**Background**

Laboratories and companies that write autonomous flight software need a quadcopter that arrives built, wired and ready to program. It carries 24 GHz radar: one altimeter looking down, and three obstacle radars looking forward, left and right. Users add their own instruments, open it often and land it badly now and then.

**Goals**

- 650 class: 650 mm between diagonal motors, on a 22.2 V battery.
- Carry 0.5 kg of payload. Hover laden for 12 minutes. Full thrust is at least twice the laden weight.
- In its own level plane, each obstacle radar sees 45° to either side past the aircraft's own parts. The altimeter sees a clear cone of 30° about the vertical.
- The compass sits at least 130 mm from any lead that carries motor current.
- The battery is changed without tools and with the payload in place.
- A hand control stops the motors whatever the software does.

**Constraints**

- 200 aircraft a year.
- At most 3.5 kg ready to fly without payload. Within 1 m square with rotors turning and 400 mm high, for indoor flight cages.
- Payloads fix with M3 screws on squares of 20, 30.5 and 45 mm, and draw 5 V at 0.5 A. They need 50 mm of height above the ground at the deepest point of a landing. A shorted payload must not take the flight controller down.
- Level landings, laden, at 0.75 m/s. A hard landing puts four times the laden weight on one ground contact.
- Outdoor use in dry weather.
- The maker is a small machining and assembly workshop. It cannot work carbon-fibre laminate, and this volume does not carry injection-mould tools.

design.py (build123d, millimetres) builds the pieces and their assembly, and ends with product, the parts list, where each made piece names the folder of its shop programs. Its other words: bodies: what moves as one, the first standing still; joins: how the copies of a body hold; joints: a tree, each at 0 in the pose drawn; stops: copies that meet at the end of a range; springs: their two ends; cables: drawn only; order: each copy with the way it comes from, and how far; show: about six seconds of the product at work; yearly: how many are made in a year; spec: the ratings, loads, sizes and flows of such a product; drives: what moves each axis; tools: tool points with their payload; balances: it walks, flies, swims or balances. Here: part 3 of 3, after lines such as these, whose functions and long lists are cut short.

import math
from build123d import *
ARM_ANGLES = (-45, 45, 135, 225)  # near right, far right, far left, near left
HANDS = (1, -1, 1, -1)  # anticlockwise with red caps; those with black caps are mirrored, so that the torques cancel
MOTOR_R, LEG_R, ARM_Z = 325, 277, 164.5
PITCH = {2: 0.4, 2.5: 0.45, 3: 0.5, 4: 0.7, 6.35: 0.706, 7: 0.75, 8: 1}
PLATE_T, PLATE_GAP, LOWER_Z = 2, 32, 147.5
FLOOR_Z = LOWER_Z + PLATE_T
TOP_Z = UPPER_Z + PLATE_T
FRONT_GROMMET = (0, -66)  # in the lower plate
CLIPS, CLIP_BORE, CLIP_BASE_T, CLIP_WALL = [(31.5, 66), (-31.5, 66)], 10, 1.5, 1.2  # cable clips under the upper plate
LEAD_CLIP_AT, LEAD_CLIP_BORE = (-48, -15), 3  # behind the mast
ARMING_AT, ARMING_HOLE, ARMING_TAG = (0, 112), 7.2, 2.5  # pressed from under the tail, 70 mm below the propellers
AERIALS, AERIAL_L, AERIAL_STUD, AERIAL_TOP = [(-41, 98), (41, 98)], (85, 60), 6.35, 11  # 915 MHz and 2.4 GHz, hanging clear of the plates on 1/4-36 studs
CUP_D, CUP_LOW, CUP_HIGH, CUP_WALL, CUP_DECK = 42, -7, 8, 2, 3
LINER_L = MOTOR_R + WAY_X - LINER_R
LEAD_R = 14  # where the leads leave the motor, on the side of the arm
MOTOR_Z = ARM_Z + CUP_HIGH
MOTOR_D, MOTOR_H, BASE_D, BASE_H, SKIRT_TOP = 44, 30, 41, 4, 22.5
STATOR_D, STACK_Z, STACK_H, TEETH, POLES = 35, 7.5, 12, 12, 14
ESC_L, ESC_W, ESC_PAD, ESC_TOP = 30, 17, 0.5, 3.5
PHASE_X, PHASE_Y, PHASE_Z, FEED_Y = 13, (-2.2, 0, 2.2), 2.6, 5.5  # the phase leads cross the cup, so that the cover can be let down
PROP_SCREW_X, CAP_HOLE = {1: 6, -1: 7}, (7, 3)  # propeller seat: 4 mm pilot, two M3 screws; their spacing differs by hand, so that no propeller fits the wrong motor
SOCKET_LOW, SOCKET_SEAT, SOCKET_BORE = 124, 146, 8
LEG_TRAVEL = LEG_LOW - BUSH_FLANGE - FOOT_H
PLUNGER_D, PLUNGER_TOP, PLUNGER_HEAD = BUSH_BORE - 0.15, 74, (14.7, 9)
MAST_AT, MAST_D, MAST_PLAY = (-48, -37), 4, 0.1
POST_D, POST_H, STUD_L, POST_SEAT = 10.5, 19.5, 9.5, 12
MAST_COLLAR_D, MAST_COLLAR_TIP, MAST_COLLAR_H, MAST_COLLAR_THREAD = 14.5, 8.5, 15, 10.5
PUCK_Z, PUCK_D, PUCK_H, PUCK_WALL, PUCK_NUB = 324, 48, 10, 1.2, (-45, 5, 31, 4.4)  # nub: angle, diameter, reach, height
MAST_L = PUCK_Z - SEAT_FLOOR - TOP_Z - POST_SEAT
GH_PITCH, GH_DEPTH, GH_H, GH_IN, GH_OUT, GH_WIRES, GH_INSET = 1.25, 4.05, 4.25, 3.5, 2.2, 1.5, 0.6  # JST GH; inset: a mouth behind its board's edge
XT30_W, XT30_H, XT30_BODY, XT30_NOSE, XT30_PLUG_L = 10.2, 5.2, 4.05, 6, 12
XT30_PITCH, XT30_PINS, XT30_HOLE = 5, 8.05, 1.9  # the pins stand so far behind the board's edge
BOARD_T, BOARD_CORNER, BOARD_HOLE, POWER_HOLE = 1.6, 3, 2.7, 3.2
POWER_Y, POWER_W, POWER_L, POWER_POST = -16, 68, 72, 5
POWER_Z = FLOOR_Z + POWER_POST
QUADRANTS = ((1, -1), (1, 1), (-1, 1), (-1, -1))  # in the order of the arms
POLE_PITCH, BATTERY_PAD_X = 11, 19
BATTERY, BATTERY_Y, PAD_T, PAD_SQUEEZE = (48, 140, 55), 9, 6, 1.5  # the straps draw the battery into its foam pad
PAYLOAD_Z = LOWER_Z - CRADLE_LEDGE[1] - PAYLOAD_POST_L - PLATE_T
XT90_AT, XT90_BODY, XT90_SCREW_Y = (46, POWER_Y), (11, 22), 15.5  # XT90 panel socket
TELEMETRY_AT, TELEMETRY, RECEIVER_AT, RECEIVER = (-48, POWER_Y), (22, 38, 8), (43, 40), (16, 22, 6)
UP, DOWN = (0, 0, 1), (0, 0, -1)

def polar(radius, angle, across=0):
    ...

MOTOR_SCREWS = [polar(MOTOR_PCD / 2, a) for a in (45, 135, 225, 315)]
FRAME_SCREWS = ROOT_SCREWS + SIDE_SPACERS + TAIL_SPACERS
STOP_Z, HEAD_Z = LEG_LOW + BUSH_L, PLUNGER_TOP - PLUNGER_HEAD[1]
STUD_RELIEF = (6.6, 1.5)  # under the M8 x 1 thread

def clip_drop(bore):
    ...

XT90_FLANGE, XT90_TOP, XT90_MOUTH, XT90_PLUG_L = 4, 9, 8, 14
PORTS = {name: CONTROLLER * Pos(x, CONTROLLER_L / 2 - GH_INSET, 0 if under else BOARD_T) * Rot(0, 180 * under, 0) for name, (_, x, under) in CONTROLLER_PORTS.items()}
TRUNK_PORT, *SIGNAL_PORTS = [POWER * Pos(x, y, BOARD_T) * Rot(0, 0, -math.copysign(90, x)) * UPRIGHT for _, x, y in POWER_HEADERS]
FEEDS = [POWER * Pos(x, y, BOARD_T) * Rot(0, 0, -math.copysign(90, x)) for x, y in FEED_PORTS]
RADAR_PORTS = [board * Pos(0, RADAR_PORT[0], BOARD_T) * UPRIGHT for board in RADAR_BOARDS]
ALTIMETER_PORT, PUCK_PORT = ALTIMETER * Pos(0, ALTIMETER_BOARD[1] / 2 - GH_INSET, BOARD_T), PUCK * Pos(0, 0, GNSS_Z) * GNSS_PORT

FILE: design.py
# ================================================================ harness
def lead(d, finish, *corners):
    """A cable along straight runs, with a bend of three diameters' radius at each corner."""
    spots = [Vector(c) for c in corners]
    ways = [(b - a).normalized() for a, b in zip(spots, spots[1:])]
    points = [(spots[0], ways[0])]
    for corner, before, after in zip(spots[1:], ways, ways[1:]):
        back = 3.1 * d * math.tan(math.radians(before.get_angle(after)) / 2)
        points += [(corner - before * back, before), (corner + after * back, after)]
    points.append((spots[-1], ways[-1]))
    points = [p for p, q in zip(points, points[1:]) if (p[0] - q[0]).length > 0.3] + points[-1:]
    return {"d": d, "finish": finish, "through": [["frame", [round(v, 2) for v in at], [round(v, 3) for v in way]] for at, way in points]}


def two_pairs(*corners):
    """A radar's or radio's lead: a twisted pair for the supply, and one for the signals."""
    return [lead(PAIR_D, finish, *[Vector(c) + Vector(s, s, s) * 0.37 * PAIR_D for c in corners]) for s, finish in ((1, RED), (-1, BLACK))]


def on_arm(k, radius, across, z):
    return (*polar(radius, ARM_ANGLES[k], across), z)


def plug_back(port, shift=0):
    """Where the wires leave a JST GH plug."""
    return (port * Pos(shift, GH_OUT, GH_WIRES)).position


def from_controller(name, y):
    """From the unit's own plug, down through the tail notch, and forward to y in its lane through a clip."""
    start, (drop, x, z) = plug_back(PORTS[name]), LANES[name]
    return [start, (start.X, drop, start.Z), (start.X, drop, z), (x, CLIPS[0][1] + 14, z), (x, y, z)]


def over(at, z):
    return (at[0], at[1], z)


# Leads end at the terminals of the bought radios and speed controllers, whose own plugs are not drawn
PAIR_D, SIGNAL_D, COAX_D, GNSS_LEAD_D, TRUNK_D = 1.1, 1.6, 1.8, 2.6, 4.2  # twisted pair, screened lead, RG178, and six and fourteen 28 AWG
PHASE_D, FEED_D, MAIN_D = 1.5, 3, 4.2  # the motor's own, and silicone 16 and 12 AWG
PACK_LEAD_DROP, PACK_LEAD_PITCH, PACK_LOOP = 16.5, 5, (30, 14)  # under the plug; one above the other; the loop behind the pack: width, length
LANES = {"trunk": (109, -30.5, 175.8), "left radar": (101, -34.2, 173.4), "telemetry": (105, -33, 171.2),  # y of the drop; x and z under the upper plate
         "front radar": (101, 30.2, 176.2), "altimeter": (101, 32.8, 176.2), "right radar": (101, 33, 173.6), "receiver": (105, 33.2, 171.2)}
BOARD_TOP, ESC_END, ESC_Z = POWER_Z + BOARD_T, MOTOR_R - ESC_L / 2, ARM_Z + CUP_LOW + ESC_TOP
BLACK, RED = "black rubber", "#b01c1c rubber"
cables = []
for k, (sx, sy) in enumerate(QUADRANTS):
    for finish, across in ((RED, -1), (BLACK, 1)):  # plus is on the same side in every arm; two swapped phases reverse a motor
        start, (turn, spread, radius) = (FEEDS[k] * Pos(-across * XT30_PITCH / 2, XT30_PLUG_L, XT30_H / 2)).position, (57.5, 1.7, 81) if sy > 0 else (52, 0.4, 88)
        cables.append(lead(FEED_D, finish, start, (sx * turn - sy * across * spread, start.Y, start.Z), on_arm(k, radius, 1.7 * across, ARM_Z - 1.2),
                           on_arm(k, ESC_END - 14, 1.7 * across, ARM_Z - 1.2), on_arm(k, ESC_END - 3, FEED_Y * across, ESC_Z + 1.6), on_arm(k, ESC_END + 1, FEED_Y * across, ESC_Z + 1.6)))
    start = plug_back(SIGNAL_PORTS[k])
    cables.append(lead(SIGNAL_D, BLACK, start, (start.X, start.Y, ARM_Z + 3.4), on_arm(k, 70, 0, ARM_Z + 2.4),
                       on_arm(k, ESC_END - 14, 0, ARM_Z + 2.4), on_arm(k, ESC_END - 4, 0, ESC_Z + 1.6), on_arm(k, ESC_END, 0, ESC_Z + 1.6)))
    phase = ((PHASE_X, ESC_Z), (PHASE_X, ARM_Z + PHASE_Z), (-LEAD_R, ARM_Z + PHASE_Z), (-LEAD_R, MOTOR_Z + STACK_Z - 2.6))
    cables += [lead(PHASE_D, BLACK, *[on_arm(k, MOTOR_R + x, y, z) for x, z in phase]) for y in PHASE_Y]
for s, finish in ((1, RED), (-1, BLACK)):
    y, arch, plug_end = POWER_Y + s * POLE_PITCH / 2, FLOOR_Z + XT90_TOP + 13.2, FLOOR_Z - XT90_MOUTH - XT90_PLUG_L
    cables.append(lead(MAIN_D, finish, (BATTERY_PAD_X, y, BOARD_TOP), (BATTERY_PAD_X, y, arch), (XT90_AT[0], y, arch), (XT90_AT[0], y, FLOOR_Z + XT90_TOP)))
    # The pack's own leads leave its rear end and come forward outside the payload posts. Unplugged, they go out aft ahead of the pack, and pass no post
    z, back = plug_end - PACK_LEAD_DROP + s * PACK_LEAD_PITCH / 2, BATTERY_Y + BATTERY[1] / 2
    cables.append(lead(MAIN_D, finish, (XT90_AT[0], y, plug_end), (XT90_AT[0], y, z), (PACK_LOOP[0], back + PACK_LOOP[1], z), (0, back + PACK_LOOP[1], z), (0, back, z)))
for s, finish in ((1, BLACK), (0, RED), (-1, BLACK)):  # a wire to each tag of the arming button
    start, tag = plug_back(PORTS["stop"], -s * GH_PITCH), (ARMING_AT[0] + s * ARMING_TAG, ARMING_AT[1])
    cables.append(lead(PAIR_D, finish, start, (start.X, ARMING_AT[1], start.Z), (start.X, ARMING_AT[1], TOP_Z), over(tag, LOWER_Z + 24), over(tag, LOWER_Z + 19)))
for name, side, port in (("right radar", 1, RADAR_PORTS[0]), ("left radar", -1, RADAR_PORTS[1])):
    end = plug_back(port)
    cables += two_pairs(*from_controller(name, 0), (side * 56, 0, LANES[name][2]), (side * 68, 0, end.Z), end)
front, altimeter, trunk = plug_back(RADAR_PORTS[2]), plug_back(ALTIMETER_PORT), plug_back(TRUNK_PORT)
cables += [
    *two_pairs(*from_controller("front radar", -42), over(FRONT_GROMMET, LANES["front radar"][2]), over(FRONT_GROMMET, front.Z), front),
    *two_pairs(*from_controller("altimeter", -48), (0, -92, altimeter.Z), altimeter),
    lead(TRUNK_D, BLACK, *from_controller("trunk", 20), (trunk.X, trunk.Y, LANES["trunk"][2]), trunk),
]
for name, (x, y), size, (ax, ay) in (("telemetry", TELEMETRY_AT, TELEMETRY, AERIALS[0]), ("receiver", RECEIVER_AT, RECEIVER, AERIALS[1])):
    data, coax, top = (x - 3, y - 6), (ax, y + size[1] / 2 - 4), FLOOR_Z + size[2]
    cables += two_pairs(*from_controller(name, y + 16), over(data, LANES[name][2]), over(data, top))
    cables.append(lead(COAX_D, BLACK, (ax, ay, LOWER_Z + AERIAL_TOP), (ax, ay, ARM_Z), over(coax, ARM_Z), over(coax, top)))
# The satellite receiver's lead, with a plug at each end, runs down behind the mast and under the deck
(x, y), start, end, low = MAST_AT, plug_back(PUCK_PORT), plug_back(PORTS["satellite"]), TOP_Z + clip_drop(LEAD_CLIP_BORE)
cables.append(lead(GNSS_LEAD_D, BLACK, start, (x, start.Y, PUCK_Z - 10), (x, y + 3.6, PUCK_Z - 34), (x, y + 3.6, TOP_Z + 62), (x, y + 9, TOP_Z + 36), (x, y + 9, low), (x, y + 29, low),
                   (x - 4.6, 3, low), (x - 4.6, 24, low), (end.X, 66, low), (end.X, 104, low), (end.X, 104, end.Z), end))


# ================================================================ product
def made(name, material, finish, **more):
    return {name: {"folder": name.lower().replace(" ", "_"), "material": material, "finish": finish, **more}}


def bought(name, what, finish, **more):
    return {name: {"bought": what, "finish": finish, **more}}


def thread(d, start, way, length, male=False):
    return {"male": male, "d": d, "pitch": PITCH[d], "from": list(start), "to": [s + w * length for s, w in zip(start, way)]}


def copies(name, count, k=0):
    """The k-th set of so many copies."""
    return [f"{name}-{k * count + i + 1}" for i in range(count)]


def put(names, way=None, travel=20, **more):
    step = {"put": [names] if isinstance(names, str) else names, **more}
    return {**step, "from": [round(v, 5) for v in way], "travel": travel} if way else step


def group(name, *steps):
    return {"group": name, "steps": list(steps)}


ALUMINIUM, LAMINATE = "aluminium 6061-T6", "phenolic laminate"
CARBON, TUBE_CARBON, ANODISED, POLISHED, NYLON = "#2a2a2b plastic", "#3c3c3d plastic", "black anodised", "polished aluminium", "#222223 plastic"
MOTOR = "brushless outrunner motor 3512, 290 KV, 22.2 V, 0.22 ohm, 18 A, 684 bearings, propeller screws 12 apart, or 14 for clockwise"
STILL_PARTS, TURNING_PARTS = ("Motor base", "Motor stator", "Motor windings"), ("Motor flux ring", "Motor magnets", "Motor shaft", "Motor clip")
SCREWS = {
    "ISO7380 M2.5x5": ["Leg screw"], "ISO7380 M2.5x6": ["Mount screw", "Socket screw"], "ISO7380 M2.5x12": ["Nose screw", "Cradle screw"], "ISO7380 M2.5x20": ["Front bracket screw"],
    "ISO7380 M2.5x8": ["Lower plate screw", "Upper plate screw", "Nose bolt", "Mast bolt", "Carrier bolt", "Payload screw"], "ISO7380 M3x6": ["Motor screw"],
    "ISO4762 M2x5": ["Cover screw"], "ISO4762 M2.5x6": ["Clocking screw"], "ISO4762 M3x16": ["Clamp screw"], "ISO4762 M4x12": ["Leg bolt"], "ISO10642 M3x20": ["Propeller screw"],
    "TAPPING 2.2x16": ["Controller screw"], "TAPPING 2.9x16": ["Board screw"],
    "TAPPING 2.2x9.5": ["Radar screw", "Radar mounting screw", "Lower pillar screw", "Upper pillar screw", "Altimeter screw", "Carrier screw"],
    "ISO4032 M2.5": ["Nose nut", "Mast nut"],
}
GH_PARTS = {"Trunk socket": 14, "Trunk header": 14, "Trunk plug": 14, "Wide socket": 6, "Wide plug": 6, "Serial socket": 4, "Serial header": 4, "Serial plug": 4,
            "Stop socket": 3, "Stop plug": 3, "Signal header": 2, "Signal plug": 2}  # their ways
GH_KINDS = {"socket": "side-entry socket", "header": "top-entry socket", "plug": "latching plug"}

pieces = {name: {"bought": size, "finish": "blackened steel"} for size, names in SCREWS.items() for name in names}

for entry in (
    *[made(name, LAMINATE, CARBON) for name in ("Lower plate", "Upper plate", "Nose plate", "Deck", "Payload plate")],
    made("Leg tube", LAMINATE, TUBE_CARBON),
    *[made(name, ALUMINIUM, ANODISED) for name in ("Spacer", "Payload post", "Plunger", "Altimeter carrier")],
    *[made(name, ALUMINIUM, "#77787b anodised") for name in ("Root bracket", "Arm sleeve", "Antenna seat")],
    *[made(name, ALUMINIUM, POLISHED) for name in ("Motor mount", "Leg socket", "Leg collar")],
    made("Tube plug", ALUMINIUM, "clear anodised"),
    made("Arm liner", "PA6", NYLON),
    made("Mast base", ALUMINIUM, POLISHED, threads=[thread(8, (0, 0, POST_H + STUD_L), DOWN, STUD_L - STUD_RELIEF[1], True)]),
    made("Mast collar", ALUMINIUM, POLISHED, threads=[thread(8, (0, 0, 0), UP, MAST_COLLAR_THREAD)]),
    made("Mast rod", "aluminium 7075-T6", POLISHED),
    made("Cup cover", "aluminium 5052-H32", ANODISED),
    made("Red hub", ALUMINIUM, "#9c1b20 anodised"), made("Black hub", ALUMINIUM, ANODISED),
    made("Red cap", ALUMINIUM, "#9c1b20 anodised"), made("Black cap", ALUMINIUM, ANODISED),
    made("Leg bush", "PA6", NYLON), made("Leg spring", "stainless steel 304", "stainless steel"), made("Foot", "rubber EPDM", "black rubber"),
    made("Battery pad", "foam", "black foam"),
    made("Controller cover", "PA12", "#535355 plastic"),
    *[made(name, "PA12", NYLON) for name in ("Controller base", "Antenna shell", "Antenna floor", "Radar lid", "Radar shell", "Side bracket", "Front bracket", "Altimeter housing", "Altimeter window",
                                             "Power lid", "Battery cradle", "Battery skid", "Lead guard")],
    *[made(name, "FR4", "#15181a plastic") for name in ("Controller board", "Power board", "Radar board", "Altimeter board")],
    bought("Arm tube", "roll-wrapped carbon fibre tube 24 x 22 x 130", TUBE_CARBON, material="carbon fibre", grams=14.6),
    *[bought(f"{hand} propeller", f"carbon fibre propeller 16 inch, {hand.lower()}, balanced, 7500 rpm, 4 mm bore and two M3 holes {2 * PROP_SCREW_X[way]} apart", "#303031 plastic", material="carbon fibre", grams=32)
      for hand, way in (("Anticlockwise", 1), ("Clockwise", -1))],
    bought("Mount dowel", "ISO2338 3x8", "steel"), bought("Gland ring", "ORING 4x1", "black rubber"),
    bought("Mast set screw", "ISO4026 M2.5x3", "stainless steel"), bought("Antenna screw", "TAPPING 2.2x8", "stainless steel"),  # A4 stainless, which leaves the compass alone
    bought("Motor base", MOTOR, ANODISED, material="aluminium", grams=12, threads=[thread(3, (x, y, 0), UP, BASE_H) for x, y in MOTOR_SCREWS]),
    bought("Motor stator", MOTOR, "steel", material="silicon steel", grams=36),
    bought("Motor windings", MOTOR, "#2e2320 paint", material="copper", grams=18),
    bought("Motor bearing outer ring", MOTOR, "steel", material="steel", grams=0.8),
    bought("Motor bearing inner ring", MOTOR, "steel", material="steel", grams=0.3),
    *[bought(f"{hand} bell", MOTOR, "#37373a anodised", material="aluminium", grams=grams, threads=[thread(3, (s * PROP_SCREW_X[way], 0, MOTOR_H), DOWN, 6) for s in (1, -1)])
      for hand, way, grams in (("Anticlockwise", 1, 7), ("Clockwise", -1, 7.7))],
    bought("Motor flux ring", MOTOR, "#4a4a4d anodised", material="steel", grams=24),
    bought("Motor magnets", MOTOR, "nickel", material="neodymium", grams=18),
    bought("Motor shaft", MOTOR, "steel", material="steel", grams=3.3),
    bought("Motor clip", MOTOR, "blackened steel", material="steel", grams=0.06),
    bought("Speed controller", "brushless speed controller 30 A, 22.2 V, sensorless, current limit set to 14.8 A, on thermal tape", "#1d2a44 plastic", material="FR4", grams=9),
    bought("Friction ring", "ORING 12x1.5", "black rubber"),
    bought("Satellite receiver", "GNSS receiver module with patch antenna and compass, 5 V 0.3 W", "#c9b08a plastic", material="FR4", grams=15),
    bought("Damper", "silicone damping ball 15 mm for 8 mm holes", "black rubber", material="silicone", grams=2.3),
    bought("Board post", "aluminium round spacer M3 x 5, plain, outside 6", "plain aluminium", material="aluminium", grams=0.27),
    bought("Battery socket", "XT90 panel socket with hood, keyed, 90 A", NYLON, material="PA6", grams=8, threads=[thread(2.5, (0, s * XT90_SCREW_Y, 0), UP, XT90_FLANGE) for s in (1, -1)]),
    bought("Battery plug", "XT90-S anti-spark plug, keyed, 90 A", NYLON, material="PA6", grams=9),
    bought("Battery", "lithium polymer battery pack 6S, 22.2 V, 5 Ah, 25 C, with protection board and thermistor", NYLON, material="lithium polymer cells", grams=750),
    bought("Battery strap", "hook-and-loop battery strap 16 x 300", "black fabric", material="fabric", grams=4, flexible=True),
    bought("Telemetry radio", "telemetry radio module 915 MHz, 5 V 0.5 W, on foam tape", NYLON, material="ABS", grams=14),
    bought("Radio receiver", "radio control receiver module 2.4 GHz with a serial output that reports a lost link, and a channel output for the kill command, 5 V 0.2 W, on foam tape", NYLON, material="ABS", grams=5),
    bought("Arming button", "latching changeover push switch for a 7 mm hole, gold contacts, 30 V 1 A", NYLON, material="PA6", grams=2.5, threads=[thread(7, (0, 0, 3), DOWN, 3 + PLATE_T, True)]),
    bought("Button nut", "thin panel nut M7x0.75, hexagon 10, 2 thick, brass", "nickel", material="brass", grams=0.8, threads=[thread(7, (0, 0, 0), UP, 2)]),
    bought("Grommet", "rubber grommet for a 12 mm hole, 12 x 8, 2 mm panel", "black rubber", material="rubber", grams=0.95, flexible=True),
    bought("Cable clip", "self-adhesive nylon cable clip 10 mm", NYLON, material="PA6", grams=0.7),
    bought("Lead clip", "self-adhesive nylon cable clip 3 mm", NYLON, material="PA6", grams=0.25),
    bought("Light plug", "clear polycarbonate light pipe for a 3 mm hole", "#dfe6e8 plastic", material="polycarbonate", grams=0.05),
    bought("Edge trim", "rubber edge trim for a 2 mm panel, 100 long", "black rubber", material="rubber", grams=1.2, flexible=True),
    *[bought(name, f"whip aerial {band} with 1/4-36 panel stud and coaxial lead", NYLON, material="TPE", grams=grams, threads=[thread(AERIAL_STUD, (0, 0, 6), DOWN, 6, True)])
      for name, band, grams in (("Telemetry aerial", "915 MHz", 8), ("Control aerial", "2.4 GHz", 6))],
    bought("Aerial nut", "thin panel nut 1/4-36, hexagon 7.9, 1.8 thick, brass", "nickel", material="brass", grams=0.35, threads=[thread(AERIAL_STUD, (0, 0, 0), UP, 1.8)]),
    bought("Feed socket", "XT30PW-F board socket, keyed, 30 A", NYLON, material="PA6", grams=1.4), bought("Feed plug", "XT30U-M plug, keyed, 30 A", NYLON, material="PA6", grams=0.9),
    *[bought(name, f"JST GH {GH_KINDS[name.split()[1]]}, {ways} ways, 1 A a contact", "#d8d2c0 plastic", material="PA6", grams=round(0.04 + 0.02 * ways, 2)) for name, ways in GH_PARTS.items()],
):
    pieces.update(entry)

bodies, joints, stops, springs, drives, joins = {"frame": []}, [], [], [], [], []
arm_groups, arms_in, legs_on, propellers_on = [], [], [], []
for k, angle in enumerate(ARM_ANGLES):
    n, out, across = k + 1, (*polar(1, angle), 0), (*polar(0, angle, 1), 0)
    inward, back = [-v for v in out], [-v for v in across]
    colour, hand = (("Red", "Anticlockwise"), ("Black", "Clockwise"))[k % 2]
    hub_copy, propeller_copy, cap_copy = (f"{name}-{k // 2 + 1}" for name in (f"{colour} hub", f"{hand} propeller", f"{colour} cap"))
    turning = [f"{hand} bell-{k // 2 + 1}"] + [f"{name}-{n}" for name in TURNING_PARTS] + copies("Motor bearing inner ring", 2, k)
    bodies[f"rotor {n}"] = turning + [hub_copy, propeller_copy, cap_copy] + copies("Propeller screw", 2, k)
    bodies[f"foot {n}"] = [f"Plunger-{n}", f"Friction ring-{n}", f"Foot-{n}"]
    joints += [{"name": f"rotor {n}", "type": "hinge", "on": "frame", "moves": f"rotor {n}", "at": on_arm(k, MOTOR_R, 0, MOTOR_Z), "axis": [0, 0, HANDS[k]]},
               {"name": f"leg {n}", "type": "slide", "on": "frame", "moves": f"foot {n}", "at": on_arm(k, LEG_R, 0, STOP_Z), "axis": UP, "range": [0, LEG_TRAVEL]}]
    stops += [{"joint": f"leg {n}", "at": 0, "between": [f"Plunger-{n}", f"Leg bush-{n}"]}, {"joint": f"leg {n}", "at": LEG_TRAVEL, "between": [f"Foot-{n}", f"Leg bush-{n}"]}]
    springs.append({"copy": f"Leg spring-{n}", "from": [f"foot {n}", on_arm(k, LEG_R, 0, PLUNGER_TOP)], "to": ["frame", on_arm(k, LEG_R, 0, SOCKET_LOW)]})
    drives.append({"joint": f"rotor {n}", "by": [f"Motor stator-{n}", f"Motor magnets-{n}"], "rated": 0.25, "peak": 0.49, "speed": 5600 * 6, "brake": False})
    joins += [[f"Arm sleeve-{n}", f"Arm tube-{n}", "glue"], [f"Tube plug-{n}", f"Arm tube-{n}", "glue"], [f"Mount dowel-{n}", f"Tube plug-{n}", "press"], [f"Lead guard-{n}", f"Motor mount-{n}", "glue"]]
    joins.append([f"Feed plug-{n}", f"Feed socket-{n}", "press"])  # held by its sprung contacts, and pulled out by hand
    joins += [[f"Leg bush-{n}", f"Leg tube-{n}", "glue"], [f"Leg collar-{n}", f"Leg tube-{n}", "glue"], [f"Foot-{n}", f"Plunger-{n}", "glue"], [f"Arm liner-{n}", f"Motor mount-{n}", "glue"],
              [f"Root bracket-{n}", f"Arm sleeve-{n}", "clamp"], [f"Damper-{n}", "Upper plate-1", "snap"], [f"Damper-{n}", "Deck-1", "snap"]]
    joins.append([f"Speed controller-{n}", f"Cup cover-{n}", "glue"])  # thermal tape
    mount_screws, leg_screws = copies("Mount screw", 2, k), copies("Leg screw", 2, k)
    arm_groups += [
        group(f"motor {n}", put(turning + [f"{name}-{n}" for name in STILL_PARTS] + copies("Motor bearing outer ring", 2, k))),
        group(f"lid {n}", put(f"Cup cover-{n}"), put(f"Speed controller-{n}", UP)),
        group(f"pod {n}", put(f"Motor mount-{n}"), put(f"Lead guard-{n}", DOWN), put(f"@motor {n}", UP), put(copies("Motor screw", 4, k), DOWN), put(f"@lid {n}", DOWN), put(copies("Cover screw", 4, k), DOWN)),
        group(f"arm {n}", put(f"Arm tube-{n}"), put(f"Tube plug-{n}", out, 30), put(f"Mount dowel-{n}", out), put(f"Arm sleeve-{n}", inward, 45),
              put(f"@pod {n}", out, 35), put(mount_screws[0], across), put(mount_screws[1], back), put(f"Leg socket-{n}", DOWN), put(f"Leg bolt-{n}", DOWN, 40),
              put(f"Arm liner-{n}", inward, LINER_L)),
        group(f"piston {n}", put(f"Plunger-{n}"), put(f"Friction ring-{n}", in_place="opened")),  # the ring is stretched over the head
        group(f"leg {n}", put(f"Leg tube-{n}"), put(f"Leg bush-{n}", DOWN), put(f"@piston {n}", UP, 150), put(f"Foot-{n}", DOWN), put(f"Leg spring-{n}", UP, 80), put(f"Leg collar-{n}", UP)),
    ]
    arms_in += [put(f"@arm {n}", out, 35), put(f"Clocking screw-{n}", UP), put(copies("Clamp screw", 2, k), DOWN), put(f"Feed plug-{n}", (QUADRANTS[k][0], 0, 0), 8), put(f"Signal plug-{n}", UP)]
    legs_on += [put(f"@leg {n}", DOWN, 25), put(leg_screws[0], across), put(leg_screws[1], back)]
    propellers_on += [put(hub_copy, UP), put(propeller_copy, UP), put(cap_copy, UP), put(copies("Propeller screw", 2, k), UP, 25)]

joins += [["Antenna seat-1", "Antenna floor-1", "glue"], ["Battery skid-1", "Payload plate-1", "glue"]]
joins += [[copy, "Lower plate-1", "glue"] for copy in ("Battery pad-1", "Telemetry radio-1", "Radio receiver-1")]  # double-sided tape
joins += [[copy, "Upper plate-1", "glue"] for copy in (*copies("Cable clip", 2), "Lead clip-1")]  # their own adhesive backs
joins += [["Grommet-1", "Lower plate-1", "snap"], ["Edge trim-1", "Upper plate-1", "glue"], ["Light plug-1", "Power lid-1", "glue"]]
joins.append(["Battery plug-1", "Battery socket-1", "press"])  # held by its sprung contacts, and pulled out by hand
joins += [[copy, "Battery-1", "tie"] for copy in copies("Battery strap", 2)]  # drawn tight through a buckle, and closed by hook and loop

ON_TOP = ["Wide socket-1", "Trunk socket-1", *copies("Serial socket", 2)]  # of the controller board
UNDERNEATH = ["Wide socket-2", "Stop socket-1", *copies("Serial socket", 6)[2:]]
ON_POWER_BOARD = ["Trunk header-1", *copies("Signal header", 4), *copies("Feed socket", 4)]
CONTROLLER_PLUGS = {"Wide plug-1": "Wide socket-1", "Trunk plug-1": "Trunk socket-1", "Stop plug-1": "Stop socket-1", **dict(zip(copies("Serial plug", 6), copies("Serial socket", 6)))}
joins += [[copy, "Controller board-1", "solder"] for copy in ON_TOP + UNDERNEATH] + [[copy, "Power board-1", "solder"] for copy in ON_POWER_BOARD]
joins += [["Serial socket-7", "Altimeter board-1", "solder"], *[[f"Serial header-{n}", f"Radar board-{n}", "solder"] for n in (1, 2, 3)]]
joins += [[plug, socket, "snap"] for plug, socket in (*CONTROLLER_PLUGS.items(), ("Wide plug-2", "Satellite receiver-1"), ("Trunk plug-2", "Trunk header-1"), ("Serial plug-7", "Serial socket-7"),
                                                      *zip(copies("Serial plug", 10)[7:], copies("Serial header", 3)), *zip(copies("Signal plug", 4), copies("Signal header", 4)))]

TAILWARD = (0, 1, 0)
radar_groups = []
for k, beam in enumerate(((1, 0, 0), (-1, 0, 0), (0, -1, 0))):
    n, behind = k + 1, [-v for v in beam]
    radar_groups += [group(f"radar board {n}", put(f"Radar board-{n}"), put(f"Serial header-{n}", behind)),
                     group(f"radar {n}", put(f"Radar shell-{n}"), put(f"@radar board {n}", behind), put(f"Radar lid-{n}", behind), put(copies("Radar screw", 4, k), behind), put(f"Serial plug-{7 + n}", behind),
                           put(("Side bracket-1", "Side bracket-2", "Front bracket-1")[k], behind), put(copies("Radar mounting screw", 2, k), behind))]

order = [
    *arm_groups, *radar_groups,
    group("altimeter board", put("Altimeter board-1"), put("Serial socket-7", UP)),
    group("altimeter", put("Altimeter housing-1"), put("@altimeter board", DOWN), put("Altimeter window-1", DOWN), put(copies("Altimeter screw", 4), DOWN), put("Serial plug-7", TAILWARD),
          put("Altimeter carrier-1", UP), put(copies("Carrier screw", 4), UP)),
    group("controller board", put("Controller board-1"), put(ON_TOP, UP), put(UNDERNEATH, DOWN)),
    group("controller", put("Controller cover-1"), put("@controller board", DOWN), put("Controller base-1", DOWN), put("Deck-1", DOWN), put(copies("Controller screw", 4), DOWN)),
    group("power board", put("Power board-1"), put(ON_POWER_BOARD, UP), put("Power lid-1", UP), put("Light plug-1", UP)),
    group("antenna", put("Antenna seat-1"), put("Antenna floor-1", UP), put("Satellite receiver-1", UP), put("Antenna shell-1", UP), put(copies("Antenna screw", 2), DOWN), put("Wide plug-2", DOWN)),
    group("payload plate", put("Payload plate-1"), put("Battery skid-1", UP)),
    group("mast", put("Mast base-1"), put("Mast rod-1", UP, 25), put("Mast set screw-1", TAILWARD, 8)),
    group("top", put("Upper plate-1"), put("Edge trim-1", TAILWARD, 30), put("@mast", UP), put(copies("Mast bolt", 4), UP), put(copies("Mast nut", 4), DOWN), put("Nose plate-1", UP),
          put(copies("Nose bolt", 5), UP), put(copies("Nose nut", 5), DOWN), put(copies("Damper", 4), UP), put(copies("Cable clip", 2), DOWN), put("Lead clip-1", UP)),
    put("Lower plate-1"), put("Grommet-1", UP), put("Battery cradle-1", DOWN), put(copies("Payload post", 4), DOWN), put(copies("Cradle screw", 4), UP),
    put(copies("Board post", 4), UP), put("@power board", UP), put(copies("Board screw", 4), DOWN), put("Battery socket-1", UP), put(copies("Socket screw", 2), DOWN), put("Trunk plug-2", UP),
    put(["Telemetry radio-1", "Radio receiver-1"], UP), put(["Telemetry aerial-1", "Control aerial-1"], DOWN), put(copies("Aerial nut", 2), UP), put("Arming button-1", UP), put("Button nut-1", DOWN),
    put(copies("Root bracket", 4), UP), put(copies("Spacer", 8), UP), put(copies("Lower plate screw", len(FRAME_SCREWS)), DOWN), *arms_in,
    put("@radar 1", (1, 0, 0), 30), put("@radar 2", (-1, 0, 0), 30), put(copies("Lower pillar screw", 4), DOWN), put("@radar 3", DOWN, 65), put(copies("Front bracket screw", 2), DOWN),
    *legs_on, put("@top", UP, 50), put(copies("Upper plate screw", len(FRAME_SCREWS)) + copies("Upper pillar screw", 4) + copies("Nose screw", 2), UP),
    put("@altimeter", DOWN), put(copies("Carrier bolt", 4), UP),
    put("Gland ring-1", UP, MAST_L), put("Mast collar-1", UP, MAST_L), put("@antenna", UP), put("Mast set screw-2", TAILWARD, 8),
    put("@controller", UP), put(list(CONTROLLER_PLUGS), TAILWARD),
    put("Battery pad-1", DOWN), put("@payload plate", DOWN), put(copies("Payload screw", 4), DOWN),
    put("Battery-1", path=[[0, 0, -9], [0, 190, 0]]), put(copies("Battery strap", 2), in_place="threaded"), *propellers_on,
    put("Battery plug-1", DOWN),  # before the propellers go on, it is plugged in only to try the motors and the stop
]

product = {
    "name": "Developer quadcopter with radar sensing",
    "yearly": 200,
    "pieces": pieces,
    "bodies": bodies,
    "joins": joins,
    "joints": joints,
    "stops": stops,
    "springs": springs,
    "drives": drives,
    "balances": True,
    "tools": [{"on": "Payload plate-1", "at": [0, 0, PAYLOAD_Z], "payload_kg": 0.5}],
    # 5 V, 0.95 A: first converter of the power board, 2 A fuses before and behind it, two contacts of the trunk, to the flight controller and, through a 0.3 A limiter, the radio receiver.
    # 5 V, 1.3 A: second converter, fused and led alike, to the controller's other sockets. Each has a current-limit switch of its own: 0.3 A for the altimeter and three obstacle radars (0.15 A and
    #   a serial pair each), satellite receiver and telemetry radio; 0.67 A for the payload (0.5 A and four logic lines). With the payload and one radar shorted the rail carries 1.6 A, and stands.
    #   Each radio has a coaxial lead to its aerial.
    # Stop: the four motor signals pass AND gates on the controller, then the trunk, the power board and a lead to each speed controller. A latch holds the gates open. Only the arming button's
    #   ARM contact sets it, 5 s after closing, and only once the STOP contact has been read closed since power-up and the last kill command. The STOP contact clears it, whatever the processors
    #   do, and so do power-up and the pilot's kill command, which comes by the receiver's channel output, a wire of its own and a timer chip. Three wires reach the button, and an open one leaves
    #   the latch as it is. A lost radio link silences the channel output and stops no motor: the receiver's serial output reports it, and the autopilot returns or lands.
    "cables": cables,
    "order": order,
    "show": [{"move": {f"leg {n}": LEG_TRAVEL for n in (1, 2, 3, 4)}, "seconds": 0.5},
             {"move": {f"rotor {n}": 360 for n in (1, 2, 3, 4)}, "seconds": 1.5, "steady": True},
             {"move": {**{f"rotor {n}": 1080 for n in (1, 2, 3, 4)}, **{f"leg {n}": 0 for n in (1, 2, 3, 4)}}, "seconds": 1.5, "steady": True},
             {"move": {f"rotor {n}": 3240 for n in (1, 2, 3, 4)}, "seconds": 2.5, "steady": True}],
    "spec": {"grams": 2950, "volts": 22.2, "size": [None, None, PUCK_Z + PUCK_H],
             "loads": [*[{"on": f"Motor mount-{n}", "newtons": 20, "way": UP, "at": on_arm(n - 1, MOTOR_R, 0, MOTOR_Z)} for n in (1, 2, 3, 4)],  # full thrust
                       {"on": "Foot-1", "newtons": 135, "way": UP, "at": on_arm(0, LEG_R, 0, 0)}]},  # a hard landing on one foot: four times the laden weight
}
